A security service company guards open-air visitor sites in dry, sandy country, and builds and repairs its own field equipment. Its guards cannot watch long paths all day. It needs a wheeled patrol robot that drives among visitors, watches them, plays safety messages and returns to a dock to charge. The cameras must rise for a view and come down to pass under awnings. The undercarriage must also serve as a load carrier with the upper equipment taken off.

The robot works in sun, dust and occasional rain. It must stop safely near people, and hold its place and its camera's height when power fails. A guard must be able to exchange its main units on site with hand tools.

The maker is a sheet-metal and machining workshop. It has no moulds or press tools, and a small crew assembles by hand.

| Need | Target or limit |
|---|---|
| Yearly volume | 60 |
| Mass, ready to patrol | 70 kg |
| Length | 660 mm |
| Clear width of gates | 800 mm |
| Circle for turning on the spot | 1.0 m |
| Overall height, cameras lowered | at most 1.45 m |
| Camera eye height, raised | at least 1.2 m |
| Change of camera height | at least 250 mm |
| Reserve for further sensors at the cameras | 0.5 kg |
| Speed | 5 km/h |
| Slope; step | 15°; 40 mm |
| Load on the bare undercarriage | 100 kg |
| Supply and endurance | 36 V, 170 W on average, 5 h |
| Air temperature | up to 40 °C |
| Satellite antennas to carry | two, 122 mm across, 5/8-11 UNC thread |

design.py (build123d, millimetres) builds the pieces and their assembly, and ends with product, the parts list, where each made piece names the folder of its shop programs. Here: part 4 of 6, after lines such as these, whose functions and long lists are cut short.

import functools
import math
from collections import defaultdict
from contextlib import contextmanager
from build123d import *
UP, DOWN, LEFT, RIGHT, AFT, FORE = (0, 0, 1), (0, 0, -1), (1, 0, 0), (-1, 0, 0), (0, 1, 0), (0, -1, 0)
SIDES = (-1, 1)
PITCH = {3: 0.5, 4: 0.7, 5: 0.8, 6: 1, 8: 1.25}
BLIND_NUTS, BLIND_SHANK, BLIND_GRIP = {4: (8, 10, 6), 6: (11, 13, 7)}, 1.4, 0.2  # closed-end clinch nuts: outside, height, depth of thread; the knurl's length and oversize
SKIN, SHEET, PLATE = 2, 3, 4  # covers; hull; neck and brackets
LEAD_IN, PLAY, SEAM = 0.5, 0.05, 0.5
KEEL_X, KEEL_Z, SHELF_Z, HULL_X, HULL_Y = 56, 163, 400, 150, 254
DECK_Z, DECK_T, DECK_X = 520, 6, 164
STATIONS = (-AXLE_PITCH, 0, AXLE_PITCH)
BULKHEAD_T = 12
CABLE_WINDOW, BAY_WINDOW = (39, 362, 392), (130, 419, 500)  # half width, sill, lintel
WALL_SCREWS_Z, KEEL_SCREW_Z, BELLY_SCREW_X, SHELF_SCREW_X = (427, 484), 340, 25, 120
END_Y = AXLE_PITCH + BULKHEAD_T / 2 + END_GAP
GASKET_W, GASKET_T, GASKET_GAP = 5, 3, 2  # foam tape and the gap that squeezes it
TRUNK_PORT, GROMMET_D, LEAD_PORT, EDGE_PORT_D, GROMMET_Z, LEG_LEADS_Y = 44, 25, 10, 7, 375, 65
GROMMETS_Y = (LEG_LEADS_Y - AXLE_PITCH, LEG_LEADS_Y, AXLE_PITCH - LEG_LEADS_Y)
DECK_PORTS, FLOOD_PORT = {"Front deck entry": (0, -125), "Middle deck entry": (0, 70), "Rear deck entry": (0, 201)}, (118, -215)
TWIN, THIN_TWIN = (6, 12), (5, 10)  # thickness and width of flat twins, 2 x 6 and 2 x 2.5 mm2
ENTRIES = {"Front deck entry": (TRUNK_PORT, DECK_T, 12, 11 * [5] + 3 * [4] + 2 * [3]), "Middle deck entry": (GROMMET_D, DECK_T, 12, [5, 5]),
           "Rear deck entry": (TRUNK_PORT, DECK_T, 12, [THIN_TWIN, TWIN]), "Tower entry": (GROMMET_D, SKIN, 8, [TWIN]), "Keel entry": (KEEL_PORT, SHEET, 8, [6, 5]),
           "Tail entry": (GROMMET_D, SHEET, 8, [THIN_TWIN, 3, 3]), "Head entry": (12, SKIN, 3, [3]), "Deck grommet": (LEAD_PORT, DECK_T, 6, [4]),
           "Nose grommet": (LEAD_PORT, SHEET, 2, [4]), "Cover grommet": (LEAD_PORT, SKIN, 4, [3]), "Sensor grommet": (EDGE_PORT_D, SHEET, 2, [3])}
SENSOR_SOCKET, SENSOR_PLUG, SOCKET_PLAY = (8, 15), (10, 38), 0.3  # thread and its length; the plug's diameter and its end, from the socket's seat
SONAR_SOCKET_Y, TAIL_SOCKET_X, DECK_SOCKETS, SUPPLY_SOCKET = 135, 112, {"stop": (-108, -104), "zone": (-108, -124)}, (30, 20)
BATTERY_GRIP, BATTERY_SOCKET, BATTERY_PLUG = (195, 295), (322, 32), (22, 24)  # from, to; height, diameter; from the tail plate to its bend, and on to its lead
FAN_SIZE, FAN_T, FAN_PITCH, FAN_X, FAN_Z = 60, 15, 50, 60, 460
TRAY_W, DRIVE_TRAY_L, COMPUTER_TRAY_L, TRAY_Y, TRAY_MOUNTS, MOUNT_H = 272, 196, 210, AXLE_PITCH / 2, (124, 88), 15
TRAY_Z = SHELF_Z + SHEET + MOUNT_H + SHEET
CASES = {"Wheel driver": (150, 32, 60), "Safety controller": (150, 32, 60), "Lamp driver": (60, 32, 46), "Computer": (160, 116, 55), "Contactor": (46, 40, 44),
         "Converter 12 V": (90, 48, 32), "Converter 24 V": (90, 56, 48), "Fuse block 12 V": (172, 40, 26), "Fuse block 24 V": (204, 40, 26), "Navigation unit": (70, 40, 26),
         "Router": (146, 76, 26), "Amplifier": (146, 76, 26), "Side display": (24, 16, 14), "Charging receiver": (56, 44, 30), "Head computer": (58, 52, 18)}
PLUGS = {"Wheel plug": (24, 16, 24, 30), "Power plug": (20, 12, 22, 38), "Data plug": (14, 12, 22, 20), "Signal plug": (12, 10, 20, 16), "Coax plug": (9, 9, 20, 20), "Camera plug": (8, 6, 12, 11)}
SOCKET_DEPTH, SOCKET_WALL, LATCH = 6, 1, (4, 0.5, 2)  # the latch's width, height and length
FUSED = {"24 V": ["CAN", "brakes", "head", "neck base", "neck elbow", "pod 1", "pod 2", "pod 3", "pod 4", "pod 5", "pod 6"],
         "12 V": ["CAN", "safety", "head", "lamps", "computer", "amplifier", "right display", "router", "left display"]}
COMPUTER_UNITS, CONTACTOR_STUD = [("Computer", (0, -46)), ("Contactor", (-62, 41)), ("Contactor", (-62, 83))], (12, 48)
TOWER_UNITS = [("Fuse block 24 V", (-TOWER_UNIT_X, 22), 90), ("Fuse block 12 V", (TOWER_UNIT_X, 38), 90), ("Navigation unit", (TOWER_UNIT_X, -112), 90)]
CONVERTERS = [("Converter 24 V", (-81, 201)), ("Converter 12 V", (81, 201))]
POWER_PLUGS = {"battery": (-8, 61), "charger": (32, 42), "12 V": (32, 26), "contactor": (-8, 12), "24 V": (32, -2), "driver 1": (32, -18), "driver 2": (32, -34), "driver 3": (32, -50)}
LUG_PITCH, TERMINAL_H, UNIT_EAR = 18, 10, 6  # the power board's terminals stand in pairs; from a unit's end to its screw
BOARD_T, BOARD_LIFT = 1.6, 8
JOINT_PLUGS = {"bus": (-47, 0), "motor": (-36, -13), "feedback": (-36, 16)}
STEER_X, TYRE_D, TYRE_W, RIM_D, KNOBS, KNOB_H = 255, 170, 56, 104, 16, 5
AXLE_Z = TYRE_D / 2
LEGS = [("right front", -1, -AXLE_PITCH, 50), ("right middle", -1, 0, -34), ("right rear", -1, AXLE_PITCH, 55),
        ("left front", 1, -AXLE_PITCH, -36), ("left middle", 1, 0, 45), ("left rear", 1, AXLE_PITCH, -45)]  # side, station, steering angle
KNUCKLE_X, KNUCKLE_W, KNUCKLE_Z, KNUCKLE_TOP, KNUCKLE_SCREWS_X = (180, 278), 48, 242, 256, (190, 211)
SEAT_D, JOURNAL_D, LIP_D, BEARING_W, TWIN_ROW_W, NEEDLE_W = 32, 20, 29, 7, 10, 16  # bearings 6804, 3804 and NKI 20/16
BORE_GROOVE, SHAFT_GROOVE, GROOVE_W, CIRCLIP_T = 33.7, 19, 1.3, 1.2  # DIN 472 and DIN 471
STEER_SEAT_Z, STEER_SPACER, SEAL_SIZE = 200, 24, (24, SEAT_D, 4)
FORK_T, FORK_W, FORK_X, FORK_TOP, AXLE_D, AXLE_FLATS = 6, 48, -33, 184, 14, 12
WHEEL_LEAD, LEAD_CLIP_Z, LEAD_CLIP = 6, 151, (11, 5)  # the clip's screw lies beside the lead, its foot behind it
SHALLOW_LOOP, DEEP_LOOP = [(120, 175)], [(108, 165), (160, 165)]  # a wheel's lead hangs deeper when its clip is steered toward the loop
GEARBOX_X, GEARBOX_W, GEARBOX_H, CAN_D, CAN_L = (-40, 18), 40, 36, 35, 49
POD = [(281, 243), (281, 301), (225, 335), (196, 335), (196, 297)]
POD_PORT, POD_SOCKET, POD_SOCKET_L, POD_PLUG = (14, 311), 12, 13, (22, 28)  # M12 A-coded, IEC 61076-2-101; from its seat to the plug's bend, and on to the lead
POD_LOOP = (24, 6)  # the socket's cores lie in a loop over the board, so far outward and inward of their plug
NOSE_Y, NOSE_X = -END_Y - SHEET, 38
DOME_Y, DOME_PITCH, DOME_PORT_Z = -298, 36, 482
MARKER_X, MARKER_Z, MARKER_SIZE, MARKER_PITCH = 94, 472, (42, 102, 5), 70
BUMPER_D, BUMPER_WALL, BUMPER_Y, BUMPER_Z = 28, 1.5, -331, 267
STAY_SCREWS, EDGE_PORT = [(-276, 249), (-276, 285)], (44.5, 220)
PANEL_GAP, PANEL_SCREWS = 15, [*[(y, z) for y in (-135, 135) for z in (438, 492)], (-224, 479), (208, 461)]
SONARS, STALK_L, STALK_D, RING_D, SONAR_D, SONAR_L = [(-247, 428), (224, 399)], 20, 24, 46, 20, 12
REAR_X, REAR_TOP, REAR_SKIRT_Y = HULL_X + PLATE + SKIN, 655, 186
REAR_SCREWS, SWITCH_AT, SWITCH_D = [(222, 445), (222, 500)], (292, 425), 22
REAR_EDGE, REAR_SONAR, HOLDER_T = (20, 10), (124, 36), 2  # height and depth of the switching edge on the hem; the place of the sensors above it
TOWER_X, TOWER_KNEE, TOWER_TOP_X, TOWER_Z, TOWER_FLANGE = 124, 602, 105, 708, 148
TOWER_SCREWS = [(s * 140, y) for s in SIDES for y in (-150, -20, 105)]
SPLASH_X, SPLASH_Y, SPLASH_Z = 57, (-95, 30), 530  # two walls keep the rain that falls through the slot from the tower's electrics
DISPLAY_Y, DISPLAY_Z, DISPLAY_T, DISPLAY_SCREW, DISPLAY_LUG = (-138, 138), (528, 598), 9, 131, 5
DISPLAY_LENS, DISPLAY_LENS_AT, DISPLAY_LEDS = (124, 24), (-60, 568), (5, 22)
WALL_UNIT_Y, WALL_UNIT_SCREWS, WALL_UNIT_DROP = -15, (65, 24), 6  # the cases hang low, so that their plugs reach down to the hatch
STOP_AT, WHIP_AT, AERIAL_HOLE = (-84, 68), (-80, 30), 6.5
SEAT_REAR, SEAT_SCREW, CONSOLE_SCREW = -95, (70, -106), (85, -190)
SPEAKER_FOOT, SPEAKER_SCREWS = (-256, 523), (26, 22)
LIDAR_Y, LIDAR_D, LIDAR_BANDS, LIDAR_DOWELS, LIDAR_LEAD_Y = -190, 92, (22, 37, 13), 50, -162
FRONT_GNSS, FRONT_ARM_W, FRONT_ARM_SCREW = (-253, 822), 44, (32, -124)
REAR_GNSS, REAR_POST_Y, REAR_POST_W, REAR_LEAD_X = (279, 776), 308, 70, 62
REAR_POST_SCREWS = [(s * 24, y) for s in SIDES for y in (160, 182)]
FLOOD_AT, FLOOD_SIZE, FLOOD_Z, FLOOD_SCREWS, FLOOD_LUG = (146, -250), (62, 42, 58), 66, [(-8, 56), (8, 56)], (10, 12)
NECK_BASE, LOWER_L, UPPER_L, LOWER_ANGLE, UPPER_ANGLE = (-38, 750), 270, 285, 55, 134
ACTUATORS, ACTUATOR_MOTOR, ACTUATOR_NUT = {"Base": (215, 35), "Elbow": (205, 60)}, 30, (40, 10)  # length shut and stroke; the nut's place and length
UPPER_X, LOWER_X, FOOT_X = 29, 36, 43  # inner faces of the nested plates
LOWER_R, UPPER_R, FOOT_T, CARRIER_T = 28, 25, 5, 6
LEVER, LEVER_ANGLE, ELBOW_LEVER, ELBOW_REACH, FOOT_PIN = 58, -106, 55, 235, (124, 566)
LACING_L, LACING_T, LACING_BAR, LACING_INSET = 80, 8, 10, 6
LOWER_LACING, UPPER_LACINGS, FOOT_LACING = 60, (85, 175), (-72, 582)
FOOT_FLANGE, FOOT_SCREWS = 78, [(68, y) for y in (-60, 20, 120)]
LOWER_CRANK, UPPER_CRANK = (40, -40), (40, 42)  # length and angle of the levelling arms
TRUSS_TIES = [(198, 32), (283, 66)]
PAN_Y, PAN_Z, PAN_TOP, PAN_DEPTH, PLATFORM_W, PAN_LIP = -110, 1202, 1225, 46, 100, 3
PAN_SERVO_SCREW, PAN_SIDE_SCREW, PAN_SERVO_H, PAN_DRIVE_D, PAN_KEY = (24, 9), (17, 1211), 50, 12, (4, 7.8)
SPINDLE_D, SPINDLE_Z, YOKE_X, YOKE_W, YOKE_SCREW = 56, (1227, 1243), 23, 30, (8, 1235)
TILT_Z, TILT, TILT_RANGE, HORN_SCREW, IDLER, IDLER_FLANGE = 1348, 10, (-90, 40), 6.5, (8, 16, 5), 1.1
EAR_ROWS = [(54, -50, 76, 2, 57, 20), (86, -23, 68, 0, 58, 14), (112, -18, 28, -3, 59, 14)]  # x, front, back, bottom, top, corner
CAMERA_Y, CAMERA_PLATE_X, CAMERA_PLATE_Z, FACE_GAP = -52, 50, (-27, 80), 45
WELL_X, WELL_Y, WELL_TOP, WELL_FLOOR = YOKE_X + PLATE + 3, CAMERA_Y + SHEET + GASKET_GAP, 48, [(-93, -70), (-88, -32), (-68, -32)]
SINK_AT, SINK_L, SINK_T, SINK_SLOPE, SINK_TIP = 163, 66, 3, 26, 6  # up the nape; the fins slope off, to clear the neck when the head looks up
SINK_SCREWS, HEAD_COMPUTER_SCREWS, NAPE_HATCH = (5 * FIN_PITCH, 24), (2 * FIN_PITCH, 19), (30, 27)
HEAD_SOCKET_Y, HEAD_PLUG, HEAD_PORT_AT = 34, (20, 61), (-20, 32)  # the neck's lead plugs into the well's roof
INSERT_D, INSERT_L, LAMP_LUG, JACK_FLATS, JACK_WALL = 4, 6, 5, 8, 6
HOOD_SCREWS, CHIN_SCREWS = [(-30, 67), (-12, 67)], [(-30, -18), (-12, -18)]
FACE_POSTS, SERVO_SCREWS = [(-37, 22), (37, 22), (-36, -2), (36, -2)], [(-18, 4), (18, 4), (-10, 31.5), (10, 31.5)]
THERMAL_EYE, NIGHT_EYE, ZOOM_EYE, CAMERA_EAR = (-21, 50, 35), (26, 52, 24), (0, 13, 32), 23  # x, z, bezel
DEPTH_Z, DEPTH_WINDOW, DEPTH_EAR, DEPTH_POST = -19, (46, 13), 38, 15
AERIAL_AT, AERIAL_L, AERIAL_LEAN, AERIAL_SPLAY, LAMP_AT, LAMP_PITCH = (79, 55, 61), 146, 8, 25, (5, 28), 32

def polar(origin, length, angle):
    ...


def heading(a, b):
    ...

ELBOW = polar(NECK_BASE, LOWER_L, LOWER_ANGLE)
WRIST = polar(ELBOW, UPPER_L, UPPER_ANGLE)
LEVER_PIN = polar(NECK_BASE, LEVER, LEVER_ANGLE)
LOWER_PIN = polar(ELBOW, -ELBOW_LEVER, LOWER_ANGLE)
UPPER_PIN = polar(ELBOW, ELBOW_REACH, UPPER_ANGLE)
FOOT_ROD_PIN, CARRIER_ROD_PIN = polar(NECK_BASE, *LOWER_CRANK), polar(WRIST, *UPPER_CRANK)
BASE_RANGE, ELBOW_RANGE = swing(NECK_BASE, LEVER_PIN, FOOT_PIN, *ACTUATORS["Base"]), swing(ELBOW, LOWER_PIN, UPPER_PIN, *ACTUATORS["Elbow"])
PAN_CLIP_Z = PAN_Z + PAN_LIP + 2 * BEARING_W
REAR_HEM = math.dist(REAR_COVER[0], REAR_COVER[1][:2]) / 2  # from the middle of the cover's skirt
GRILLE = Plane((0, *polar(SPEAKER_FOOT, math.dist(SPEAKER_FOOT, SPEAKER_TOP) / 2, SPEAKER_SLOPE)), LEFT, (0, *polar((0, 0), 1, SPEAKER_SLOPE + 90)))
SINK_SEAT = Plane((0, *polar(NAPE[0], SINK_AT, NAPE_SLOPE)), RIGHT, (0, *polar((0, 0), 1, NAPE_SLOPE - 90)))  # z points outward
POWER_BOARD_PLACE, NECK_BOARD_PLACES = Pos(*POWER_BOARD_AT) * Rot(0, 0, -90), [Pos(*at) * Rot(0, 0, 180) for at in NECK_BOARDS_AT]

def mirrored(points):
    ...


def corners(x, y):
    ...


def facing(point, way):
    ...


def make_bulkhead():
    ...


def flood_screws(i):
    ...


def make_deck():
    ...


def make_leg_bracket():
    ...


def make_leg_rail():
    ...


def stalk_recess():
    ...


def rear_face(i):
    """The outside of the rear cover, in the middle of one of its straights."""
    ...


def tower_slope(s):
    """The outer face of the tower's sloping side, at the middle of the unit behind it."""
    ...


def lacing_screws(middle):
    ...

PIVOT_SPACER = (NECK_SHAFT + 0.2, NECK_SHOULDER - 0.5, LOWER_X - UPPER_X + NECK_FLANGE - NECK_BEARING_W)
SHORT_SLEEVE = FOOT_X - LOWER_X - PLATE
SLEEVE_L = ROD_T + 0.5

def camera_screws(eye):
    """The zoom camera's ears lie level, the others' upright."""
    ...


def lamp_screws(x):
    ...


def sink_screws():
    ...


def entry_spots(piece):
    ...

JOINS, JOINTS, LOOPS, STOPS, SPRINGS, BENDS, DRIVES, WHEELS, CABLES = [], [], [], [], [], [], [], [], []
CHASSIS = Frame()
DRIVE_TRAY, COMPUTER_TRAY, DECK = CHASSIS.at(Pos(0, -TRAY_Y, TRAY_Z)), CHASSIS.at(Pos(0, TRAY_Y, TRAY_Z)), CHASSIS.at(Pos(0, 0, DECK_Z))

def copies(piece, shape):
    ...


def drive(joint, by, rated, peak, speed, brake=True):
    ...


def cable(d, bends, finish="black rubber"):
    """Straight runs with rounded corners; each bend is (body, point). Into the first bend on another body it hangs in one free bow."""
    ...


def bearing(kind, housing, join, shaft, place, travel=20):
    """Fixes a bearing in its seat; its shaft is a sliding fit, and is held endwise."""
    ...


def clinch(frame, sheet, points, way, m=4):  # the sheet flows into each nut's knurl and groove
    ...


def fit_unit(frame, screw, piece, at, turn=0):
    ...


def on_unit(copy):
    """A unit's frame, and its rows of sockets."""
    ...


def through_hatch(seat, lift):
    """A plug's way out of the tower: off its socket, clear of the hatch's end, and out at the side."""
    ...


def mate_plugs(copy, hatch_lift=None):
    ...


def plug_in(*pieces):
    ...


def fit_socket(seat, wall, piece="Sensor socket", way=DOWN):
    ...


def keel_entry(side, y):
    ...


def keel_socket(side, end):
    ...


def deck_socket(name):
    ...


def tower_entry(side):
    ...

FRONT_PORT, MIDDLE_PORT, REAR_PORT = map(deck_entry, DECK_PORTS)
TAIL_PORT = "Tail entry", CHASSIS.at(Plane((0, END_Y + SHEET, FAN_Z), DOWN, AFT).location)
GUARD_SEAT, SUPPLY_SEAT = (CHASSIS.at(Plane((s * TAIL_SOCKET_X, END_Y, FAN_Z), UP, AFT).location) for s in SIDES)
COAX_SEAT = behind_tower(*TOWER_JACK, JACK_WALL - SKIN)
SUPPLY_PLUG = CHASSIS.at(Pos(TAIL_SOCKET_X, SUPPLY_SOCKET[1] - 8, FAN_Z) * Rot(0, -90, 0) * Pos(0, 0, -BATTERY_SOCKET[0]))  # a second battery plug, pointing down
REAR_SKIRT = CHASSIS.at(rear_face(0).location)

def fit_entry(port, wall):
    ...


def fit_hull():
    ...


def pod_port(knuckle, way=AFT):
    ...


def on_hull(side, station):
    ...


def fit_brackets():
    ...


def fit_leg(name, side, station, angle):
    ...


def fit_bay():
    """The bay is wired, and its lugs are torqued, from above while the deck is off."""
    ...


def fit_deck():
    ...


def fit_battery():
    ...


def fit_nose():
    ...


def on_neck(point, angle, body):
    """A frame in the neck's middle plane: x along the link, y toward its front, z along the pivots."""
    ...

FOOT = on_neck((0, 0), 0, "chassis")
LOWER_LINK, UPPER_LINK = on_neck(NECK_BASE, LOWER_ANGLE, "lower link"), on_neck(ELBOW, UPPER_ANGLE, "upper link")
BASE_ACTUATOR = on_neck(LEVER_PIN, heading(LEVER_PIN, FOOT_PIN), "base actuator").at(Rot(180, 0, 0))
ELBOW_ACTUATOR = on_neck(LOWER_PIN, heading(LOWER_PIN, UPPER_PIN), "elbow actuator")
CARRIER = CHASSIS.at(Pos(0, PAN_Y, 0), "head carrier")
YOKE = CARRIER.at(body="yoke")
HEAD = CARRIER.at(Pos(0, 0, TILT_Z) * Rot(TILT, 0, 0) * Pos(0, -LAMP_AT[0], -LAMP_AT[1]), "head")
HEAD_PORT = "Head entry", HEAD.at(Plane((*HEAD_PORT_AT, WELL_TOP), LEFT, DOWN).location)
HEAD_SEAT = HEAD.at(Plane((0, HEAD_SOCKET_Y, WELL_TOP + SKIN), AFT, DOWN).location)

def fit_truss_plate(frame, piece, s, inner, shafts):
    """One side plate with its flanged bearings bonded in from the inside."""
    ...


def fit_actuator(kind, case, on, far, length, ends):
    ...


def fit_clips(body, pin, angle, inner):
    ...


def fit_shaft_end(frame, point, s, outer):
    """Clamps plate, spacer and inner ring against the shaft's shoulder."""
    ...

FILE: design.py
def fit_pan():
    base = CARRIER.put("Pan base")
    for i in range(2):
        bearing("Bearing 6804", CARRIER, (base, "press"), YOKE, Pos(0, 0, PAN_Z + PAN_LIP + i * BEARING_W))
    CARRIER.put("Bore circlip", UP, place=Pos(0, 0, PAN_CLIP_Z + PLAY), join=(base, "snap"))
    CARRIER.put("Shaft seal", UP, place=Pos(0, 0, PAN_TOP - SEAL_SIZE[2]), join=(base, "press"))
    hub = YOKE.put("Pan spindle", UP)
    YOKE.put("Shaft circlip", DOWN, place=Pos(0, 0, PAN_Z + PAN_LIP - CIRCLIP_T - PLAY), join=(hub, "snap"))
    servo = CARRIER.step([CARRIER.add("Pan servo", Pos(0, 0, PAN_Z)), YOKE.add("Pan servo shaft", Pos(0, 0, PAN_Z))], DOWN)
    CARRIER.fasten("Screw M3x8", [(*p, PAN_Z - 3) for p in corners(*PAN_SERVO_SCREW)], DOWN)
    tail = PAN_Z - PAN_SERVO_H
    ring = CARRIER.step([CARRIER.add("Slip ring", Pos(0, 0, tail)), YOKE.add("Slip ring rotor", Pos(0, 0, tail - 17.9))], DOWN)
    JOINS.append([ring[1], servo[1], "glue"])
    CARRIER.fasten("Screw M3x8", [(s * 11, 0, tail - 2) for s in SIDES], DOWN)
    YOKE.put("Spindle grommet", UP, place=Pos(0, 0, SPINDLE_Z[1]), join=(hub, "glue"))
    drive("head pan", servo, 2, 4, 60, False)


def fit_neck():
    lower, upper, carrier = LOWER_LINK, UPPER_LINK, FOOT.at(body=CARRIER.body)
    edgewise = lambda u, v: Pos(u, v, 0) * Rot(90, 0, 0)
    lower.joint("neck base", CHASSIS, UP, range=BASE_RANGE)
    upper.joint("neck elbow", lower, UP, range=ELBOW_RANGE)
    carrier.joint("levelling", upper, UP, (*WRIST, 0))

    # the upper link is innermost, so it is built first
    pivots = [(0, lower), (UPPER_L, carrier)]
    fit_truss_plate(upper, "Upper truss plate", -1, UPPER_X, pivots)
    for u, frame in pivots:
        upper.at(body=frame.body).put("Neck shaft", UP, place=Pos(u, 0, 0))
    upper.step([upper.add("Upper lacing", edgewise(u, LACING_INSET - UPPER_R)) for u in UPPER_LACINGS], UP)
    upper.fasten("Truss tie", TRUSS_TIES, UP)
    upper.put("Upper pin", UP, place=Pos(ELBOW_REACH, 0, 0))
    drive("neck elbow", fit_actuator("Elbow", ELBOW_ACTUATOR, lower, upper, math.dist(LOWER_PIN, UPPER_PIN), ELBOW_RANGE), 32, 41, 22)  # 750 N on a lever of 43 to 55; the least torque and speed stand for all
    fit_clips(upper.body, UPPER_PIN, heading(UPPER_PIN, LOWER_PIN), UPPER_X)
    with upper.group("upper link's left side", UP, 30):
        fit_truss_plate(upper, "Upper truss plate", 1, UPPER_X, pivots)
    for s in SIDES:
        face = s * (UPPER_X + PLATE)
        upper.fasten("Lacing screw", [(u, LACING_INSET - UPPER_R, face) for middle in UPPER_LACINGS for u in lacing_screws(middle)], (0, 0, s))
        upper.fasten("Screw M4x12", [(*p, face) for p in TRUSS_TIES], (0, 0, s))
        for u, frame in pivots:
            upper.at(body=frame.body).fasten("Pivot spacer", [(u, 0, s * (LOWER_X - PIVOT_SPACER[2]))], (0, 0, s))

    # lower link
    with lower.group("lower link's right side", DOWN, 30):
        fit_truss_plate(lower, "Lower truss plate", -1, LOWER_X, [(0, FOOT)])
    FOOT.put("Base shaft", UP, place=Pos(*NECK_BASE))
    edges = [s * (LOWER_R - LACING_INSET) for s in SIDES]  # laced on both edges, it is a box that takes twist
    lower.step([lower.add("Lower lacing", edgewise(LOWER_LACING, v)) for v in edges], UP)
    pins = FOOT.at(body=lower.body)
    pins.fasten("Lower pin", [LOWER_PIN, LEVER_PIN], UP, 80)
    drive("neck base", fit_actuator("Base", BASE_ACTUATOR, lower, FOOT, math.dist(LEVER_PIN, FOOT_PIN), BASE_RANGE), 39, 43, 21)  # 750 N on a lever of 52 to 58; the least torque and speed stand for all
    fit_clips(lower.body, LOWER_PIN, heading(LOWER_PIN, UPPER_PIN), LOWER_X)
    fit_clips(lower.body, LEVER_PIN, heading(LEVER_PIN, FOOT_PIN), LOWER_X)
    with lower.group("lower link's left side", UP, 30):
        fit_truss_plate(lower, "Lower truss plate", 1, LOWER_X, [(0, FOOT)])
    for s in SIDES:
        face = s * (LOWER_X + PLATE)
        lower.fasten("Lacing screw", [(u, v, face) for v in edges for u in lacing_screws(LOWER_LACING)], (0, 0, s))
        FOOT.fasten("Pivot spacer", [(*NECK_BASE, s * (FOOT_X - PIVOT_SPACER[2]))], (0, 0, s))
    fit_shaft_end(pins, ELBOW, -1, LOWER_X + PLATE)

    # foot
    CHASSIS.put("Right foot cheek", RIGHT)
    FOOT.put("Foot pin", UP, 80, Pos(*FOOT_PIN))
    fit_clips(FOOT.body, FOOT_PIN, heading(FOOT_PIN, LEVER_PIN), FOOT_X)
    FOOT.put("Foot lacing", UP, place=Pos(*FOOT_LACING) * Rot(0, 0, 90) * edgewise(0, 0))
    CHASSIS.put("Left foot cheek", LEFT)
    for s in SIDES:
        face = s * (FOOT_X + FOOT_T)
        FOOT.fasten("Lacing screw", [(FOOT_LACING[0], z, face) for z in lacing_screws(FOOT_LACING[1])], (0, 0, s))
        fit_shaft_end(FOOT, NECK_BASE, s, FOOT_X + FOOT_T)

    # head carrier
    cheeks = CHASSIS.at(body=CARRIER.body)
    cheeks.put("Carrier cheek", RIGHT, place=Pos(-LOWER_X - CARRIER_T, 0, 0))
    with CARRIER.group("pan unit", UP, 100):
        fit_pan()
    cheeks.put("Carrier cheek", LEFT, place=Pos(LOWER_X, 0, 0))
    for s in SIDES:
        carrier.fasten("Screw M4x12", [(PAN_Y + j * PAN_SIDE_SCREW[0], PAN_SIDE_SCREW[1], s * (LOWER_X + CARRIER_T)) for j in SIDES], (0, 0, s))
        fit_shaft_end(carrier, WRIST, s, LOWER_X + CARRIER_T)

    # two parallelograms keep the carrier level
    crank = FOOT.at(body="elbow crank")
    low_tip, high_tip, rod_x = polar(ELBOW, *LOWER_CRANK), polar(ELBOW, *UPPER_CRANK), FOOT_X + FOOT_T + SHORT_SLEEVE
    pins.fasten("Rod sleeve", [(*ELBOW, LOWER_X + PLATE)], UP)
    crank.put("Elbow crank", UP, place=Pos(*ELBOW, FOOT_X))
    pins.fasten("Screw M5x16", [(*ELBOW, FOOT_X + SLEEVE_L)], UP)
    crank.joint("elbow crank", lower, UP, (*ELBOW, FOOT_X))
    ends = [(FOOT, FOOT_ROD_PIN), (crank, low_tip), (crank, high_tip)]
    for frame, p in ends:
        frame.fasten("Rod sleeve", [(*p, FOOT_X + FOOT_T)], UP)
    carrier.fasten("Long rod sleeve", [(*CARRIER_ROD_PIN, LOWER_X + CARRIER_T)], UP)
    for piece, start, angle, length, near, far in (("Lower level rod", FOOT_ROD_PIN, LOWER_ANGLE, LOWER_L, FOOT, crank), ("Upper level rod", high_tip, UPPER_ANGLE, UPPER_L, crank, carrier)):
        rod = on_neck(start, angle, piece.lower()).at(Pos(0, 0, rod_x))
        rod.put(piece, UP)
        rod.joint(f"{rod.body} eye", near, UP)
        rod.loop(far, UP, (length, 0, 0))
    for frame, p in ends:
        frame.fasten("Screw M5x14", [(*p, rod_x + SLEEVE_L)], UP)
    carrier.fasten("Screw M5x20", [(*CARRIER_ROD_PIN, rod_x + SLEEVE_L)], UP, 30)


def fit_head():
    servo = HEAD.step([HEAD.add("Tilt servo"), YOKE.add("Tilt servo horn", Pos(0, 0, TILT_Z))])
    YOKE.put("Drive yoke arm", LEFT, place=Pos(YOKE_X, 0, 0))
    YOKE.fasten("Screw M3x8", [(YOKE_X + PLATE, y, TILT_Z + z) for y, z in corners(HORN_SCREW, HORN_SCREW)], LEFT)
    with YOKE.group("idler arm", RIGHT, 20):
        arm = YOKE.put("Idler yoke arm", place=Pos(-YOKE_X - PLATE, 0, 0))
        bearing("Idler bearing", YOKE, (arm, "glue"), HEAD, facing((-YOKE_X, 0, TILT_Z), LEFT))
    with HEAD.group("camera plate", FORE, 50):
        plate = HEAD.put("Camera plate")
        HEAD.put("Well gasket", AFT, 50, join=(plate, "glue"))
    front = HEAD.at(Plane.XZ.offset(-CAMERA_Y).location)
    front.fasten("Screw M3x8", SERVO_SCREWS, UP)
    for kind, eye, turn in (("Zoom", ZOOM_EYE, 0), ("Thermal", THERMAL_EYE, 90), ("Night", NIGHT_EYE, 90)):
        camera = front.at(Pos(*eye[:2]) * Rot(0, 0, turn))
        camera.step([camera.add(f"{kind} camera"), camera.add(f"{kind} camera window")], UP, 70)
        front.fasten("Screw M3x6", [(*p, SHEET) for p in camera_screws(eye)], UP)
    front.fasten("Camera standoff", mirrored([(DEPTH_EAR, DEPTH_Z)]), UP)
    front.put("Depth camera", UP, 70, Pos(0, DEPTH_Z, 0))
    front.fasten("Screw M3x8", mirrored([(DEPTH_EAR, DEPTH_Z, DEPTH_POST + SHEET)]), UP)
    front.fasten("Face standoff", FACE_POSTS, UP)
    (x, y, z), ear = AERIAL_AT, EAR_ROWS[-1][0]
    with HEAD.group("hood", UP, 110):
        hood = HEAD.put("Hood")
        fit_entry(HEAD_PORT, hood)
        for s, lamp in zip(SIDES, ("Red lamp", "Clear lamp")):
            HEAD.fasten("Threaded insert", lamp_screws(s * ear), (s, 0, 0), join=(hood, "press"))
            HEAD.put(lamp, (s, 0, 0), place=Plane((s * ear, *LAMP_AT), AFT, (s, 0, 0)).location)
            HEAD.fasten("Screw M3x10", lamp_screws(s * (ear + LAMP_LUG)), (s, 0, 0), 35)
            HEAD.put("Aerial jack", [(0, 0, -20), (0, -20, 0), (-s * 35, 0, 0), (0, 0, -70)], place=Pos(s * x, y, z))
            HEAD.fasten("Aerial nut", [(s * x, y, z)], UP)
            HEAD.put("Head aerial", UP, place=Pos(s * x, y, z) * Rot(0, 0, 90 - s * AERIAL_SPLAY))
        HEAD.fasten("Threaded insert", sink_screws(), tuple(SINK_SEAT.z_dir), join=(hood, "press"))
        fit_socket(HEAD_SEAT, SKIN, "Head socket", [(0, 0, -40), (120, 0, 0)])
    with HEAD.group("chin", DOWN, 110):
        chin = HEAD.put("Chin")
        HEAD.put("Seam gasket", UP, join=(chin, "glue"))
    for s in SIDES:
        HEAD.fasten("Screw M3x6", [(s * (CAMERA_PLATE_X + 3), *p) for p in HOOD_SCREWS + CHIN_SCREWS], (s, 0, 0))
    with HEAD.group("face", FORE):
        face = HEAD.put("Face plate")
        HEAD.put("Face gasket", AFT, join=(face, "glue"))
    front.fasten("Screw M3x8", [(*p, FACE_GAP + SHEET) for p in FACE_POSTS], UP)
    nape = HEAD.at(SINK_SEAT.location)
    with nape.group("nape hatch", UP, 50):  # the leads are drawn out through the hatch and plugged outside
        sink = nape.put("Heat sink")
        nape.put("Sink gasket", DOWN, join=(sink, "glue"))
        nape.put("Head computer", DOWN, place=Rot(0, 180, 0))  # on heat paste
        nape.fasten("Screw M3x8", [(*p, SINK_T) for p in corners(*HEAD_COMPUTER_SCREWS)], UP)
        plug_in("Head computer")
    nape.fasten("Screw M3x8", [(*p, SINK_T) for p in corners(*SINK_SCREWS)], UP)
    YOKE.joint("head pan", CARRIER, UP, (0, 0, PAN_CLIP_Z))
    HEAD.joint("head tilt", YOKE, LEFT, (0, *LAMP_AT), range=[end - TILT for end in TILT_RANGE])
    drive("head tilt", servo[::-1], 3, 7, 60, False)


def fit_tower():
    hull, seat_z, middle = CHASSIS, TOWER_Z + PLATE, sum(DISPLAY_Z) / 2
    for cased in TOWER_UNITS:
        fit_unit(DECK, "Screw M4x12", *cased)
    with hull.group("tower", [(0, 0, 4), (0, 440, 0)]):  # TIG welded, then coated
        shell = hull.put("Tower shell")
        clinch(hull, shell, [(*p, TOWER_Z - SKIN) for p in mirrored([SEAT_SCREW])], DOWN)
        for s in SIDES:
            clinch(hull, shell, [(s * (TOWER_X - SKIN), j * DISPLAY_SCREW, middle) for j in SIDES], (-s, 0, 0))
        back = hull.put("Tower back", AFT, 90, join=(shell, "weld"))
        for s in SIDES:
            hull.put("Splash wall", DOWN, 200, Pos(s * (SPLASH_X + SKIN / 2), 0, 0), join=(shell, "weld"))
        COAX_SEAT.put("Aerial jack", DOWN, 20)
        COAX_SEAT.put("Aerial nut", UP, 20, Pos(0, 0, SKIN - JACK_WALL))
        for piece, nut, at in (("Emergency stop button", "Stop button nut", STOP_AT), ("Whip aerial", "Aerial nut", WHIP_AT)):
            hull.put(piece, UP, place=Pos(*at, TOWER_Z))
            hull.fasten(nut, [(*at, TOWER_Z - SKIN)], DOWN, 35)
        for s, piece in zip(SIDES, ("Amplifier", "Router")):
            slope = tower_slope(s)
            seat = Plane(slope.offset(-SKIN).origin, (0, -s, 0), -slope.z_dir).location
            hull.put(piece, [(-s * 6, 0, 0), (0, 0, -190)], place=seat * Pos(0, -WALL_UNIT_DROP))
            hull.at(slope.location).fasten("Screw M4x8", corners(*WALL_UNIT_SCREWS), UP)
    hull.fasten("Screw M4x12", [(*p, DECK_Z + SKIN) for p in TOWER_SCREWS], UP)
    for s in SIDES:
        fit_entry(tower_entry(s), back)
    with hull.group("console", [(0, 0, 6), (0, -270, 0)]):  # TIG welded, then coated
        wall = hull.put("Console wall")
        hull.put("Speaker box", FORE, join=(wall, "weld"))
        floor = hull.put("Pedestal floor", FORE, 110, join=(wall, "weld"))
        pedestal = hull.put("Pedestal", UP, 100, join=(floor, "weld"))
        hull.put("Lidar seat", UP, join=(pedestal, "weld"))
        lidar = hull.at(Pos(0, LIDAR_Y, seat_z))
        lidar.step([lidar.add("Lidar"), lidar.add("Lidar window", Pos(0, 0, LIDAR_BANDS[0]))], UP)
        lidar.fasten("Screw M6x12", [(0, 0, -PLATE)], DOWN)
        grille = hull.at(GRILLE.location)
        grille.put("Speaker", DOWN, 30, Pos(0, 0, -SKIN))
        grille.fasten("Screw M3x8", corners(*SPEAKER_SCREWS), UP)
        with hull.group("front antenna", AFT, 210):
            arm = hull.put("Antenna arm")
            hull.put("Antenna gusset", LEFT, join=(arm, "weld"))
            hull.put("Satellite antenna", UP, place=Pos(0, *FRONT_GNSS))
            hull.fasten("Antenna bolt", [(0, FRONT_GNSS[0], FRONT_GNSS[1] - PLATE)], DOWN)
        hull.fasten("Screw M4x8", [(*p, seat_z + PLATE) for p in mirrored([FRONT_ARM_SCREW])], UP)
    hull.fasten("Screw M4x12", [(*p, DECK_Z + SKIN) for p in mirrored([CONSOLE_SCREW])], UP)
    hull.fasten("Screw M4x8", [(*p, seat_z) for p in mirrored([SEAT_SCREW])], UP)
    for seat in map(deck_socket, reversed(DECK_SOCKETS)):
        hull.step([seat.add("Sensor plug")], through_hatch(seat, 20))
    for piece, lift in (*[(piece, 2 * SOCKET_DEPTH) for piece, *_ in TOWER_UNITS], ("Router", 26), ("Amplifier", 26)):
        mate_plugs(f"{piece}-1", lift)
    for s in SIDES:
        band = hull.at(Plane((s * TOWER_X, 0, middle), (0, -s, 0), (-s, 0, 0)).location)
        lens = Plane((s * (TOWER_X + DISPLAY_T - 1), *DISPLAY_LENS_AT), AFT, (s, 0, 0)).location
        with band.group(f"display {s}", DOWN):
            display, _ = band.step([band.add("Side display"), hull.add("Side display lens", lens)])
            mate_plugs(display)
        band.fasten("Screw M4x10", [(j * DISPLAY_SCREW, 0, -DISPLAY_LUG) for j in SIDES], DOWN)


def fit_covers():
    hull = CHASSIS
    fit_entry(REAR_PORT, "Deck-1")
    for s, (piece, at) in zip(SIDES, CONVERTERS):
        fit_unit(DECK, "Screw M4x12", piece, at)
        plug_in(piece)
        lamp = DECK.at(Pos(s * FLOOD_AT[0], FLOOD_AT[1]))
        lamp.step([lamp.add("Floodlight"), lamp.add("Floodlight lens")], UP)
    for i, screw in enumerate(("Screw M4x12", "Screw M4x8")):
        DECK.fasten(screw, [(*p, 3) for p in flood_screws(i)], UP)
    plug_in("Lamp driver")
    for s, x in zip(SIDES, (-HULL_X, HULL_X - SHEET)):
        with hull.group(f"bay wall {s}", (s, 0, 0)):
            wall = hull.put("Bay wall", place=Pos(x, 0, 0))
            clinch(hull, wall, [(s * (HULL_X - SHEET), *p) for p in PANEL_SCREWS + REAR_SCREWS], (-s, 0, 0))
            hull.put("Wall gasket", (-s, 0, 0), place=Pos(s * (HULL_X - SHEET - GASKET_T / 2), 0, SHELF_Z), join=(wall, "glue"))
            hull.put("Wall gasket", UP, place=Pos(s * (HULL_X - SHEET / 2), 0, DECK_Z - DECK_T - GASKET_GAP), join=(wall, "glue"))
        hull.fasten("Screw M5x14", [(s * HULL_X, y, z) for y in STATIONS for z in WALL_SCREWS_Z], (s, 0, 0))
    for s in SIDES:
        inner, outer = HULL_X + PANEL_GAP, HULL_X + PANEL_GAP + SHEET
        hull.fasten("Panel standoff", [(s * HULL_X, *p) for p in PANEL_SCREWS], (s, 0, 0))
        with hull.group(f"side panel {s}", (s, 0, 0), 25):
            hull.put("Side panel", place=Pos(inner if s > 0 else -outer, 0, 0))
            for y, z in SONARS:
                stalk = hull.fasten("Sensor stalk", [(s * outer, y, z)], (s, 0, 0))[0]
                hull.fasten("Stalk nut", [(s * inner, y, z)], (-s, 0, 0))
                hull.fasten("Ultrasonic sensor", [(s * (outer + STALK_L - SONAR_L - 1), y, z)], (s, 0, 0), join=(stalk, "glue"))
        hull.fasten("Screw M4x8", [(s * outer, *p) for p in PANEL_SCREWS], (s, 0, 0))
    for corner in corners(1, 1):
        keel_socket(*corner).put("Sensor plug", UP, 12)
    # the rear cover's leads are plugged while it is held aft
    GUARD_SEAT.put("Sensor plug", UP, 12)
    COAX_SEAT.put("Aerial plug", UP, 12)
    hull.put("Battery plug", AFT, place=SUPPLY_PLUG.place)
    hull.put("Battery plug", AFT)
    with hull.group("rear cover", AFT, 180):  # TIG welded, dressed, then coated
        cover = hull.put("Rear cover")
        for s, piece in zip(SIDES, ("Right rear cheek", "Left rear cheek")):
            with hull.group(piece.lower(), (s, 0, 0)):
                cheek = hull.put(piece, place=Pos(REAR_X - SKIN if s > 0 else -REAR_X, 0, 0), join=(cover, "weld"))
                hull.fasten("Cover boss", [(s * (REAR_X - SKIN), *p) for p in REAR_SCREWS], (-s, 0, 0), join=(cheek, "weld"))
        clinch(hull, cover, [(*p, REAR_TOP - SKIN) for p in REAR_POST_SCREWS], DOWN)
        hull.at(rear_face(2).location).fasten("Cover grommet", [(REAR_LEAD_X, 0)], UP, join=(cover, "snap"))
        REAR_SKIRT.put("Rear safety edge", UP, join=(cover, "glue"))
        for at in mirrored([REAR_SONAR]):
            holder = REAR_SKIRT.put("Sensor holder", UP, place=Pos(*at), join=(cover, "snap"))
            REAR_SKIRT.put("Ultrasonic sensor", UP, place=Pos(*at, HOLDER_T - SONAR_L), join=(holder, "glue"))
        with hull.group("rear antenna", UP, 30):
            hull.put("Antenna post")
            hull.put("Satellite antenna", UP, place=Pos(0, *REAR_GNSS))
            hull.fasten("Antenna bolt", [(0, REAR_GNSS[0], REAR_GNSS[1] - PLATE)], DOWN)
        hull.fasten("Screw M4x8", [(*p, REAR_TOP + PLATE) for p in REAR_POST_SCREWS], UP)
        hull.put("Main switch", LEFT, place=facing((-REAR_X, *SWITCH_AT), RIGHT))
        hull.fasten("Switch nut", [(-REAR_X, *SWITCH_AT)], RIGHT, 30)
    for s in SIDES:
        hull.fasten("Screw M4x12", [(s * REAR_X, *p) for p in REAR_SCREWS], (s, 0, 0))


# ---- Harness; but for the loops at the wheels and in the neck
# Flat twins are given by their thickness. A lead whose plug is larger than a hole on its way gets the plug after threading.
# Leads are tied into looms, to the bulkheads and to the truss

UNDER_DECK, OVER_DECK, PLUG_RISE, AHEAD = DECK_Z - 28, DECK_Z + 63, 20, SPLASH_Y[0] - 12
TRAY_GAPS = [s * (TRAY_Y - BULKHEAD_T / 2 + DRIVE_TRAY_L / 2) / 2 - TRAY_Y for s in SIDES]  # between the drive tray and its bulkheads
HANDS, CORE, RED, YELLOW = {-1: "right", 1: "left"}, 7, "red rubber", "yellow rubber"  # a single core of 10 mm2


def lead(copy, name, run=PLUG_RISE):
    """The end of the plug in a unit's socket, and the point beyond it where its lead turns."""
    frame, rows = on_unit(copy)
    length, place = next((PLUGS[plug][2], places[name]) for plug, places in rows if name in places)
    return frame.at(place).via((0, 0, length), (0, 0, length + run))


def rise(copy, name, level=UNDER_DECK):
    """Out of a socket in the bay and up over the units; the lower the socket, the wider the turn."""
    run = (level - lead(copy, name)[0][1][2]) / 2 + 1
    end, turn = lead(copy, name, run)
    return [end, turn, *CHASSIS.via((*turn[1][:2], level))]


def enter(port, number, outside=OVER_DECK - DECK_Z, inside=DECK_Z - UNDER_DECK):
    """Straight through that lead's hole in a sealed entry."""
    piece, frame = port
    return frame.via(*[(*entry_spots(piece)[number], z) for z in (outside, -inside)])


def plugged(seat, run=PLUG_RISE):
    return seat.via((0, 0, SENSOR_PLUG[1]), (0, 0, SENSOR_PLUG[1] + run))


def behind(seat, run):
    """From the back of a panel socket."""
    return seat.via((0, 0, -7), (0, 0, -7 - run))


def amidships(x):
    return CHASSIS.via((x, 0, UNDER_DECK))


def fused(rail, name):
    """From a way of a fuse block into the loom that runs forward along the splash wall and round its end."""
    layer, lane = divmod(FUSED[rail].index(name), 3)
    start = lead(f"Fuse block {rail}-1", name, 17 + 6 * layer)
    x, y, z = start[1][1]
    x = math.copysign(SPLASH_X + 6 + 6 * lane, x)
    return start + CHASSIS.via((x, y - 22, z), (x, AHEAD - 9 - 6 * lane, z))


def to_bay(route, number):
    return route + enter(FRONT_PORT, number, route[-1][1][2] - DECK_Z)


def down_keel(side, station, number, lane, outside):
    """Down past the drive tray, along over the battery and out through the hull's side."""
    y = math.copysign(GROMMETS_Y[2], station * side) if station else GROMMETS_Y[1]
    out = enter(keel_entry(on_hull(side, 0), y), number, outside, KEEL_X - lane)[::-1]
    return CHASSIS.via(*[(side * lane, TRAY_GAPS[station >= 0], z) for z in (UNDER_DECK + 4, max(out[0][1][2], CABLE_WINDOW[1] + WHEEL_LEAD))]) + out


def neck_board(i, name):
    return DRIVE_TRAY.at(NECK_BOARD_PLACES[i]).via(*[(*JOINT_PLUGS[name], z) for z in (11, 66)])


def wire_leg(number, leg, knuckle, fork, side, station, inward):
    y, lane = inward * LEG_LEADS_Y, 16 if station > 0 else 30
    driver, x = f"Wheel driver-{STATIONS.index(station) + 1}", FORK_X - FORK_T - LEAD_CLIP[1]
    foot = DEEP_LOOP if LEGS[number - 1][-1] * inward < 0 else SHALLOW_LOOP
    loop = leg.via((112, y, 270)) + knuckle.via(*[(u, y, z) for u, z in foot], (190, 0.8 * y, 198))  # slack for springing and steering
    cable(WHEEL_LEAD, rise(driver, f"{HANDS[side]} wheel", UNDER_DECK + 4) + down_keel(side, station, 0, lane, 44) + loop
          + fork.via((x, 0, 196), (x, 0, LEAD_CLIP_Z - 14), (x - 25, 0, AXLE_Z + 27), (x - 25, 0, AXLE_Z), (x - 4, 0, AXLE_Z)))
    bend, arm = POD_PLUG
    loop = leg.via((118, y, 296)) + knuckle.via((POD[-1][0] + SKIN - bend, y + 8 * inward, POD_PORT[1]))  # it passes ahead of the rear cover's cheek
    cable(5, to_bay(fused("24 V", f"pod {number}"), number) + down_keel(side, station, 1, lane - 7, 56) + loop + pod_port(knuckle, (0, inward, 0)).via((arm, 0, bend)))
    top = GEARBOX_H + BOARD_LIFT + BOARD_T + 10  # of the board's sockets, whose plugs take single cores
    pod, (bus, _), (motor, beside_it) = knuckle.at(Pos(STEER_X, 0, KNUCKLE_TOP)), JOINT_PLUGS["bus"], JOINT_PLUGS["motor"]
    v, (reach, turn) = POD_PORT[0], POD_LOOP
    loop = pod.via((bus + 4, v, top + 8), (bus + reach, v, top + 8), (bus + reach, -v, top + 10), (bus - turn, -v, top + 14), (bus - turn, v, top + 16), (bus, v, top + 16))  # the pod lifts off before it is unplugged
    cable(1.5, behind(pod_port(knuckle), 7) + loop + pod.via((bus, 0, top + 14), (bus, 0, top)))
    cable(1.5, pod.via(*[(u, beside_it, z) for u, z in ((motor, top), (motor, top + 18), (GEARBOX_X[1] - 3, GEARBOX_H + 10), (GEARBOX_X[1] - 3, GEARBOX_H))]))


def wire_power():
    hull, board = CHASSIS, COMPUTER_TRAY.at(POWER_BOARD_PLACE * Pos(0, 0, BOARD_LIFT + BOARD_T))
    (bend, arm), (stud_x, stud_z), floor = BATTERY_PLUG, CONTACTOR_STUD, TRAY_Z + BOARD_LIFT + BOARD_T
    outlet = lambda name, level=UNDER_DECK, x=0, y=0: board.at(Pos(*POWER_PLUGS[name])).via((x, y, TERMINAL_H), (x, y, level - floor))
    pole = lambda plug, s, run: plug.via(*[(-x, END_Y + bend, BATTERY_SOCKET[0] + s * 4) for x in (arm, arm + run)])
    switch = lambda z, x: hull.via(*[(at, SWITCH_AT[0], SWITCH_AT[1] + z) for at in (36 - REAR_X, x)])
    stud = lambda n, s: on_unit(f"Contactor-{n}")[0].via(*[(s * (stud_x + x), 0, stud_z) for x in (4, 28)])
    # the cores to the supply plug hang in a loop, which lets the rear cover come off
    cable(CORE, pole(hull, 1, 70) + switch(-8, -94)[::-1])
    cable(CORE, switch(8, -70) + hull.via((-70, 304, 372)) + pole(SUPPLY_PLUG, 1, 64)[::-1])
    cable(CORE, pole(hull, -1, 36) + hull.via((-60, 312, 360)) + pole(SUPPLY_PLUG, -1, 76)[::-1])
    for n, s in enumerate(SIDES, 1):
        cable(CORE, SUPPLY_SEAT.via((s * 4, 0, -12), (s * 4, 0, -24)) + outlet("battery", x=s * LUG_PITCH / 2)[:1], RED if s < 0 else "black rubber")
        cable(CORE, outlet("contactor", TRAY_Z + stud_z, y=s * LUG_PITCH / 2) + stud(n, 1)[::-1], RED)
    cable(CORE, [on_unit(f"Contactor-{n}")[0].via((-stud_x, -4 * s, stud_z))[0] for n, s in enumerate(SIDES, 1)], RED)
    cable(THIN_TWIN[0], lead("Charging receiver-1", "out", 12) + hull.via((26, END_Y + 20, 305), (26, END_Y + 20, 350)) + enter(TAIL_PORT, 0, 28, 36)
          + hull.via((40, 190, UNDER_DECK - 8)) + outlet("charger", UNDER_DECK - 8)[::-1])
    for n in (1, 2, 3):
        level = UNDER_DECK + 9 - 5 * n
        cable(THIN_TWIN[0], outlet(f"driver {n}", level) + rise(f"Wheel driver-{n}", "supply", level)[::-1], RED)
    for s, rail, number in zip(SIDES, FUSED, (1, 0)):
        converter, top = f"Converter {rail}-1", CASES[f"Converter {rail}"][2] + PLUGS["Power plug"][2]
        cable(ENTRIES["Rear deck entry"][3][number][0], lead(converter, "in") + enter(REAR_PORT, number, top + PLUG_RISE) + outlet(rail)[::-1], RED)
        cable(TWIN[0], lead(converter, "out", 94 - top) + enter(tower_entry(s), 0, 40, 8) + lead(f"Fuse block {rail}-1", "supply")[::-1], RED)
    for i, (name, number) in enumerate((("neck base", 0), ("neck elbow", 10))):
        cable(5, to_bay(fused("24 V", name), number) + neck_board(i, "bus")[::-1])
    cable(5, to_bay(fused("12 V", "computer"), 8) + rise("Computer-1", "supply")[::-1])
    cable(5, to_bay(fused("12 V", "lamps"), 7) + rise("Lamp driver-1", "supply")[::-1])
    for i, s in enumerate(SIDES):
        cable(3, rise("Computer-1", f"{HANDS[s]} fan") + hull.via((s * 24, 180, UNDER_DECK - 6)) + enter(TAIL_PORT, 1 + i, 28, 36)[::-1]
              + hull.via(*[(s * (FAN_X - 26), END_Y + SHEET + y, FAN_Z + 17) for y in (28, FAN_T)]))
    # CAN; the last driver's spare plug holds the end resistor
    cable(3, to_bay(fused("12 V", "CAN"), 15) + rise("Computer-1", "CAN 12 V")[::-1])
    cable(3, to_bay(fused("24 V", "CAN"), 14) + rise("Computer-1", "CAN 24 V")[::-1])
    cable(3, lead("Computer-1", "drivers", 12) + lead("Wheel driver-3", "CAN in", 12)[::-1])
    for n in (3, 2):
        cable(3, lead(f"Wheel driver-{n}", "CAN out", 12) + lead(f"Wheel driver-{n - 1}", "CAN in", 12)[::-1])

def wire_safety():
    hull, controller = CHASSIS, "Safety controller-1"
    into = lambda name: rise(controller, name)[::-1]
    cable(4, to_bay(fused("12 V", "safety"), 11) + into("supply"))
    cable(4, to_bay(fused("24 V", "brakes"), 13) + into("brakes"))
    cable(3, rise("Computer-1", "safety") + amidships(-104) + into("computer"), YELLOW)  # state, reset and muting
    for n in (1, 2, 3):  # both STO channels, the brakes' feed, and the wheels' speed pulses
        cable(4, lead(f"Wheel driver-{n}", "stop", 9 + 4 * n) + lead(controller, f"driver {n}", 9 + 4 * n)[::-1], YELLOW)
    for n in (1, 2):  # coil and mirror contact
        level = UNDER_DECK + 12 - 8 * n
        cable(3, rise(f"Contactor-{n}", "coil", level) + hull.via((-90, 0, level)) + rise(controller, f"contactor {n}", level)[::-1], YELLOW)
    for name in DECK_SOCKETS:
        cable(4, behind(deck_socket(name), 15) + into(name), YELLOW)
    cable(4, hull.via((*STOP_AT, TOWER_Z - 28), (*STOP_AT, 650), (-66, 64, 625), (-66, AHEAD, 625)) + plugged(deck_socket("stop"), 44)[::-1], YELLOW)
    cable(4, hull.via((-3.5, LIDAR_LEAD_Y, TOWER_Z + PLATE), (-3.5, LIDAR_LEAD_Y, 655), (-22, AHEAD - 14, 645)) + plugged(deck_socket("zone"), 54)[::-1], YELLOW)
    x, z = EDGE_PORT
    cable(3, hull.via((x, BUMPER_Y - 6, BUMPER_Z - 18), (x, BUMPER_Y - 2, z + 12), (x, NOSE_Y - 20, z), (x, 11 - END_Y, z), (24, 11 - END_Y, z + 50), (10, 11 - END_Y, GROMMET_Z),
                      (10, TRAY_GAPS[0], GROMMET_Z), (10, TRAY_GAPS[0], UNDER_DECK)) + into("front edge"))
    # the side sensors unplug under the shelf; their leads hang free behind the panels
    gap, sensor = HULL_X + GASKET_GAP, HULL_X + PANEL_GAP + SHEET + stalk_recess()[-1][1]
    for s in SIDES:
        for end, name, (y, z), riser in zip(SIDES, ("front", "rear"), SONARS, TRAY_GAPS):
            seat, down = keel_socket(s, end), [(s * gap, y, z), (s * gap, y, SHELF_Z - 12)] if end < 0 else [(s * (gap + 6), y, z), (s * (HULL_X - 8), y, SHELF_Z - 10)]
            cable(3, hull.via((s * sensor, y, z), *down) + plugged(seat, 44)[::-1])
            cable(3, behind(seat, 10) + hull.via((s * 36, riser, GROMMET_Z), (s * 36, riser, UNDER_DECK)) + into(f"{HANDS[s]} {name} sonar"))
    # the rear edge and the two sensors above it share a loom, whose loop lets the cover come off
    splice = REAR_SKIRT.via((0, REAR_SONAR[1], -22))
    cable(4, behind(GUARD_SEAT, 30) + hull.via((-100, 170, UNDER_DECK)) + amidships(-99) + into("rear guard"), YELLOW)
    cable(4, plugged(GUARD_SEAT, 14) + REAR_SKIRT.via((-TAIL_SOCKET_X, -32, -8), (60, -32, -8), (60, 8, -8), (0, 8, -8)) + splice)
    for x, v in mirrored([REAR_SONAR]):
        cable(3, REAR_SKIRT.via((x, v, HOLDER_T - SONAR_L), (x, v, -22)) + splice)
    cable(3, splice + REAR_SKIRT.via((0, REAR_HEM + 11, -15), (0, REAR_HEM + 11, 4), (0, REAR_HEM, 4)))


def wire_sensors():
    hull, router, navigator = CHASSIS, "Router-1", "Navigation unit-1"
    cable(4, lead("Fuse block 12 V-1", "router", 15) + lead(router, "supply", 15)[::-1])
    cable(4, fused("12 V", "amplifier") + hull.via((0, AHEAD - 38, 592), (-84, AHEAD - 20, 574)) + lead("Amplifier-1", "supply", 14)[::-1])
    cable(3, hull.at(GRILLE.location).via((0, 0, -30)) + hull.via((-15, -165, 570), (-30, -148, 570), (-92, AHEAD - 24, 570)) + lead("Amplifier-1", "speaker", 12)[::-1])
    cable(3, hull.via((*WHIP_AT, TOWER_Z - 9), (*WHIP_AT, TOWER_Z - 19), (-50, 52, TOWER_Z - 20), (70, 76, TOWER_Z - 20), (112, 76, 610), (112, 76, 576)) + lead(router, "aerial", 12)[::-1])
    cable(5, to_bay(lead(router, "computer", 17) + hull.via((70, -84, 568), (70, AHEAD - 8, 568)), 9) + rise("Computer-1", "router")[::-1])
    cable(6, hull.via((2, LIDAR_LEAD_Y, TOWER_Z + PLATE), (2, LIDAR_LEAD_Y, 655), (22, AHEAD - 14, 645), (114, AHEAD - 20, 608), (114, AHEAD - 20, 566)) + lead(router, "lidar")[::-1])
    cable(4, to_bay(lead(navigator, "computer", 14), 12) + rise("Computer-1", "navigation")[::-1])
    cable(3, hull.via((28, FRONT_GNSS[0] + 22, FRONT_GNSS[1] + 10), (28, -200, FRONT_GNSS[1] - 4), (28, SEAT_REAR + 4, FRONT_GNSS[1] - 6), (28, SEAT_REAR + 4, TOWER_Z - 6),
                      (34, AHEAD, 680)) + lead(navigator, "front", 50)[::-1])
    cable(3, COAX_SEAT.via((0, 0, -JACK_WALL - 3), (0, 0, -24)) + hull.via((66, 98, 614), (66, -40, 614)) + lead(navigator, "rear", 36)[::-1])
    cable(3, hull.via((38, REAR_GNSS[0], REAR_GNSS[1] + 11), (42, REAR_POST_Y - 6, REAR_GNSS[1] - 25), (42, REAR_POST_Y - 6, REAR_TOP + 15))
          + hull.at(rear_face(2).location).via((REAR_LEAD_X, 0, 18), (REAR_LEAD_X, 0, -16), (-124, 0, -16))  # its loop lets the cover come off
          + hull.via((-124, 170, 636)) + COAX_SEAT.via((0, 0, 38), (0, 0, 23)))
    cable(4, hull.via((0, DOME_Y + 22, DOME_PORT_Z), (0, 45 - END_Y, DOME_PORT_Z), (-30, -170, UNDER_DECK - 6), (-70, 0, UNDER_DECK - 6)) + rise("Computer-1", "dome")[::-1])
    # each display's lead has a loop, and is unplugged with the display held off its hatch
    cable(3, lead("Fuse block 12 V-1", "left display", 26) + hull.via((102, 30, 590), (102, 30, 571), (102, 96, 578), (116, 96, 563)) + lead("Side display-2", "supply")[::-1])
    cable(3, fused("12 V", "right display") + hull.via((0, AHEAD - 34, 604), (-100, AHEAD - 30, 582), (-100, 50, 562), (-100, 50, 582), (-117, -48, 583)) + lead("Side display-1", "supply", 16)[::-1])
    x, y = FLOOD_PORT
    for s, hand in HANDS.items():
        cable(4, rise("Lamp driver-1", f"{hand} floodlight", UNDER_DECK - 4) + hull.via((s * x, y, UNDER_DECK + 4), (s * x, y, DECK_Z + 14), (s * (FLOOD_AT[0] - 20), y - 4, DECK_Z + FLOOD_Z - FLOOD_SIZE[2] / 2)))
        cable(3, rise("Lamp driver-1", f"{hand} marker") + hull.via((s * MARKER_X, 56 - END_Y, UNDER_DECK), (s * MARKER_X, 30 - END_Y, MARKER_Z), (s * MARKER_X, NOSE_Y, MARKER_Z)))


def wire_neck():
    hull, lower, upper, lane, tail = CHASSIS, LOWER_LINK, UPPER_LINK, UPPER_X - 4.7, PAN_Z - PAN_SERVO_H
    up_foot = lambda x: hull.via((x, 20, 690)) + lower.via((-18, -24, x), (20, -8, x), (110, -8, x))
    cable(5, neck_board(0, "motor") + amidships(44) + enter(MIDDLE_PORT, 1, 48)[::-1] + hull.via((28, -56, 532))  # a bight, which the actuator's stroke draws on
          + BASE_ACTUATOR.via((70, ACTUATOR_MOTOR + 10, -36), (18, ACTUATOR_MOTOR, -36), (18, ACTUATOR_MOTOR, -19)))
    cable(5, neck_board(1, "motor") + amidships(50) + enter(MIDDLE_PORT, 0, 24)[::-1] + hull.via((lane, 66, 570)) + up_foot(lane) + ELBOW_ACTUATOR.via((-30, ACTUATOR_MOTOR, 16), (12, ACTUATOR_MOTOR, 14)))
    # the head's cable passes under the foot's lacing; it has a corner of slack in the elbow's crook, a bow in the upper link, and a loose turn over the wrist's shaft
    splice = hull.via((-lane, SPLASH_Y[0] + 4, OVER_DECK), (-lane, SPLASH_Y[0] + 4, 556))
    cable(4, fused("24 V", "head") + splice)
    cable(4, lead("Router-1", "head", 26) + hull.via((112, -68, 558), (64, -68, 558), (64, AHEAD, 558), (20, SPLASH_Y[0], OVER_DECK)) + splice)
    cable(4, fused("12 V", "head") + splice)
    cable(6, splice[1:] + hull.via((-lane, SPLASH_Y[0] + 4, DECK_Z + 10), (-lane, 20, DECK_Z + 10)) + up_foot(-lane) + lower.via((LOWER_L - ELBOW_LEVER - 12, 11, -lane))
          + upper.via((10, 8, -lane), (90, 8, -lane), (150, 32, -lane), (ELBOW_REACH - 14, -11, -lane), (UPPER_L + 7, -18, -lane)) + CARRIER.via((-lane, 4, WRIST[1] + 17), (-lane, 0, tail - 12), (-6, 0, tail - 12)))
    cable(3, CARRIER.via((0, -6, tail - 12), (0, -15.5, tail - 12), (0, -15.5, tail)))
    cable(5, YOKE.via((0, 0, tail + 10), (0, 0, SPINDLE_Z[1] + 12)) + HEAD.via((0, -68, -27)) + HEAD_SEAT.via((0, 0, HEAD_PLUG[1] + 16), (0, 0, HEAD_PLUG[1])))


def wire_head():
    """Each lead has a loop, so that the computer comes 60 out of the nape to be plugged."""
    computer, over, low, (x, y, z) = "Head computer-1", CAMERA_PLATE_Z[1] + 5, WELL_TOP + 12, AERIAL_AT
    cable(5, behind(HEAD_SEAT, 18) + HEAD.via((0, -16, 68), (0, -16, 103)) + lead(computer, "neck", 14)[::-1])
    cable(3, HEAD.via((-18, LAMP_AT[0] + 14, LAMP_AT[1])) + enter(HEAD_PORT, 0, 20, 20) + HEAD.via((-26, -20, 68), (-26, -20, 92)) + lead(computer, "servo", 10)[::-1])
    tops = {name: [(u, CAMERA_Y - 14, v + 14), (u, CAMERA_Y - 14, over)] for name, (u, v, _) in (("thermal", THERMAL_EYE), ("zoom", ZOOM_EYE), ("night", NIGHT_EYE))}
    tops["depth"] = [(DEPTH_WINDOW[0] / 2, CAMERA_Y - 24, DEPTH_Z), (44, CAMERA_Y - 24, DEPTH_Z), (44, CAMERA_Y - 18, over - 10), (32, CAMERA_Y - 8, over)]
    for (name, start), u in zip(tops.items(), (-14, -6, 14, 26)):
        cable(3, HEAD.via(*start, (u, -36, over), (u, -36, low), (u, 18, low), (u, 18, 80), (u, -16, 80), (u, -16, 100)) + lead(computer, name, 6)[::-1])
    for s, hand in HANDS.items():
        cable(3, HEAD.via((s * EAR_ROWS[-1][0], *LAMP_AT), (s * 40, *LAMP_AT), (s * 36, -28, 88)) + lead(computer, f"{hand} lamp", 10)[::-1])
        cable(2, HEAD.via((s * x, y, z - JACK_WALL - 3), (s * x, y, z - 20), (s * 44, 36, z - 20), (s * 42, -4, 88)) + lead(computer, f"{hand} aerial", 10)[::-1])


# ---- Materials, finishes and bought units

CUT_ALLOY, SHEET_ALLOY, SINK_ALLOY, SLEEVE_BRONZE, NYLON, FOAM = "aluminium 6061-T6", "aluminium 5052-H32", "aluminium 6063-T6", "phosphor bronze", "PA12", "foam"  # the foam is closed-cell polyethylene
SHAFT_STEEL, CRANK_STEEL, FRAME_STEEL, PIN_STEEL = "stainless steel 303", "stainless steel 304", "structural steel S355", "alloy steel 42CrMo4"  # the last as tempered bar
BLACK, WHITE, BROWN, DYED_BLACK, DYED_BRONZE = "#1b1c1d paint", "#ece7d6 paint", "#4d3f30 paint", "#1b1c1d anodised", "#4d3f30 anodised"
HUB_MOTOR = "brushless hub motor wheel 170 x 56, 36 V 150 W, 6 N m, Hall sensors, 1024-line encoder, two 6002 bearings, spring-applied brake 7 N m, held open at half voltage"
STEERING_MOTOR = "worm gear motor 24 V 18 rpm, 5 N m, 58 x 40, keyed shaft 8 mm, rear encoder magnet, suppression capacitors"
DAMPER = "coil-over damper 179 x 48 with spring 30 N/mm, wire 4.5, free length 115, helper coil 3 N/mm, free length 25, and rubber stop"
ACTUATOR = {kind: f"electric linear actuator IP65, 24 V, 750 N, 22 mm/s, {shut} shut, stroke {stroke}, self-locking to 1500 N at rest, bronze-bushed eyes, potentiometer and end switches" for kind, (shut, stroke) in ACTUATORS.items()}
NECK_BEARING, IDLER_BEARING = "flanged ball bearing F6900-2RS 10 x 22 x 6", "flanged ball bearing F688-2RS 8 x 16 x 5"
TWIN_ROW_BEARING, NEEDLE_BEARING = "double-row angular contact ball bearing 3804-2RS 20 x 32 x 10", "needle roller bearing with inner ring NKI 20/16, 20 x 32 x 16"
PAN_SERVO = "hollow-shaft geared servo IP65, 24 V, 2 N m, 80 to 1, absolute encoder, CAN"
TILT_SERVO = "geared servo IP65, 24 V, 3 N m, 100 to 1, absolute encoder, CAN"
SLIP_RING = "sealed capsule slip ring 12.5 mm with side outlet, 8 ways of 2 A and two pairs for 100 Mbit Ethernet"
ZOOM_CAMERA, THERMAL_CAMERA = "camera module with 16 mm telephoto lens, 12 V 2 W", "thermal camera module 384 x 288, 12 V 1.5 W"
NIGHT_CAMERA = "low-light camera module 1080p, 150 degrees, 12 V 1.5 W"
LIDAR = "time-of-flight lidar 92 mm, 40 m, 12 V 8 W, Ethernet and two zone outputs, which are on only while the zone is clear"
FLOODLIGHT, DISPLAY = "LED floodlight 12 V 9 W with swivel bracket", "LED message display 276 x 70, 12 V 4 W, CAN"


def unit(name, material, finish, grams, **more):
    return {"bought": name, "material": material, "finish": finish, "grams": grams, **more}


def sealed_entry(piece, grams):
    hole, panel, _, leads = ENTRIES[piece]
    inserts = ", ".join(f"{leads.count(size)} flat of {size[0]} x {size[1]} mm" if size in (TWIN, THIN_TWIN) else f"{leads.count(size)} round of {size} mm" for size in dict.fromkeys(leads))
    return unit(f"split snap-in cable entry grommet IP65 with strain relief, {hole} mm hole, {panel} mm panel, for leads {inserts}", "rubber EPDM", "black rubber", grams)


def male(d, z0, z1, pitch=None):
    return {"male": True, "d": d, "pitch": pitch or PITCH[d], "from": [0, 0, z0], "to": [0, 0, z1]}


def female(d, points, way, depth, pitch=None):
    return [{"male": False, "d": d, "pitch": pitch or PITCH[d], "from": list(p), "to": list(Vector(p) + Vector(way) * depth)} for p in points]


def blind_nut(m, grams):
    thread = female(m, [(0, 0, -BLIND_SHANK)], UP, BLIND_SHANK + BLIND_NUTS[m][2])
    return unit(f"closed-end (blind) self-clinching nut M{m}, stainless", "stainless steel", "stainless steel", grams, threads=thread)


def put_together():
    fit_hull()
    fit_brackets()
    legs = [fit_leg(*leg) for leg in LEGS]
    fit_bay()
    fit_deck()
    fit_battery()
    fit_nose()
    with CHASSIS.group("neck", UP, 60):
        fit_neck()
    DECK.fasten("Screw M6x16", [(*p, FOOT_T) for p in mirrored(FOOT_SCREWS)], UP)
    fit_tower()
    with CHASSIS.group("head", UP, 40):
        fit_head()
    for s in SIDES:
        YOKE.fasten("Screw M4x12", [(s * (YOKE_X + PLATE), j * YOKE_SCREW[0], YOKE_SCREW[1]) for j in SIDES], (s, 0, 0))
    HEAD_SEAT.put("Head plug", UP, 12)
    fit_covers()
    for number, leg in enumerate(legs, 1):
        wire_leg(number, *leg)
    wire_power()
    wire_safety()
    wire_sensors()
    wire_neck()
    wire_head()


def steer(angle_of):
    return {f"{name} steering": angle_of(side, station) - angle for name, side, station, angle in LEGS}


if __name__ == "__main__":
    put_together()
    assembly = Compound(children=[
        *copies("Bulkhead", make_bulkhead()),  # Bulkhead
        *copies("Deck", make_deck()),  # Deck
        *copies("Leg bracket", make_leg_bracket()),  # Leg bracket
        *copies("Leg rail", make_leg_rail()),  # Leg rail
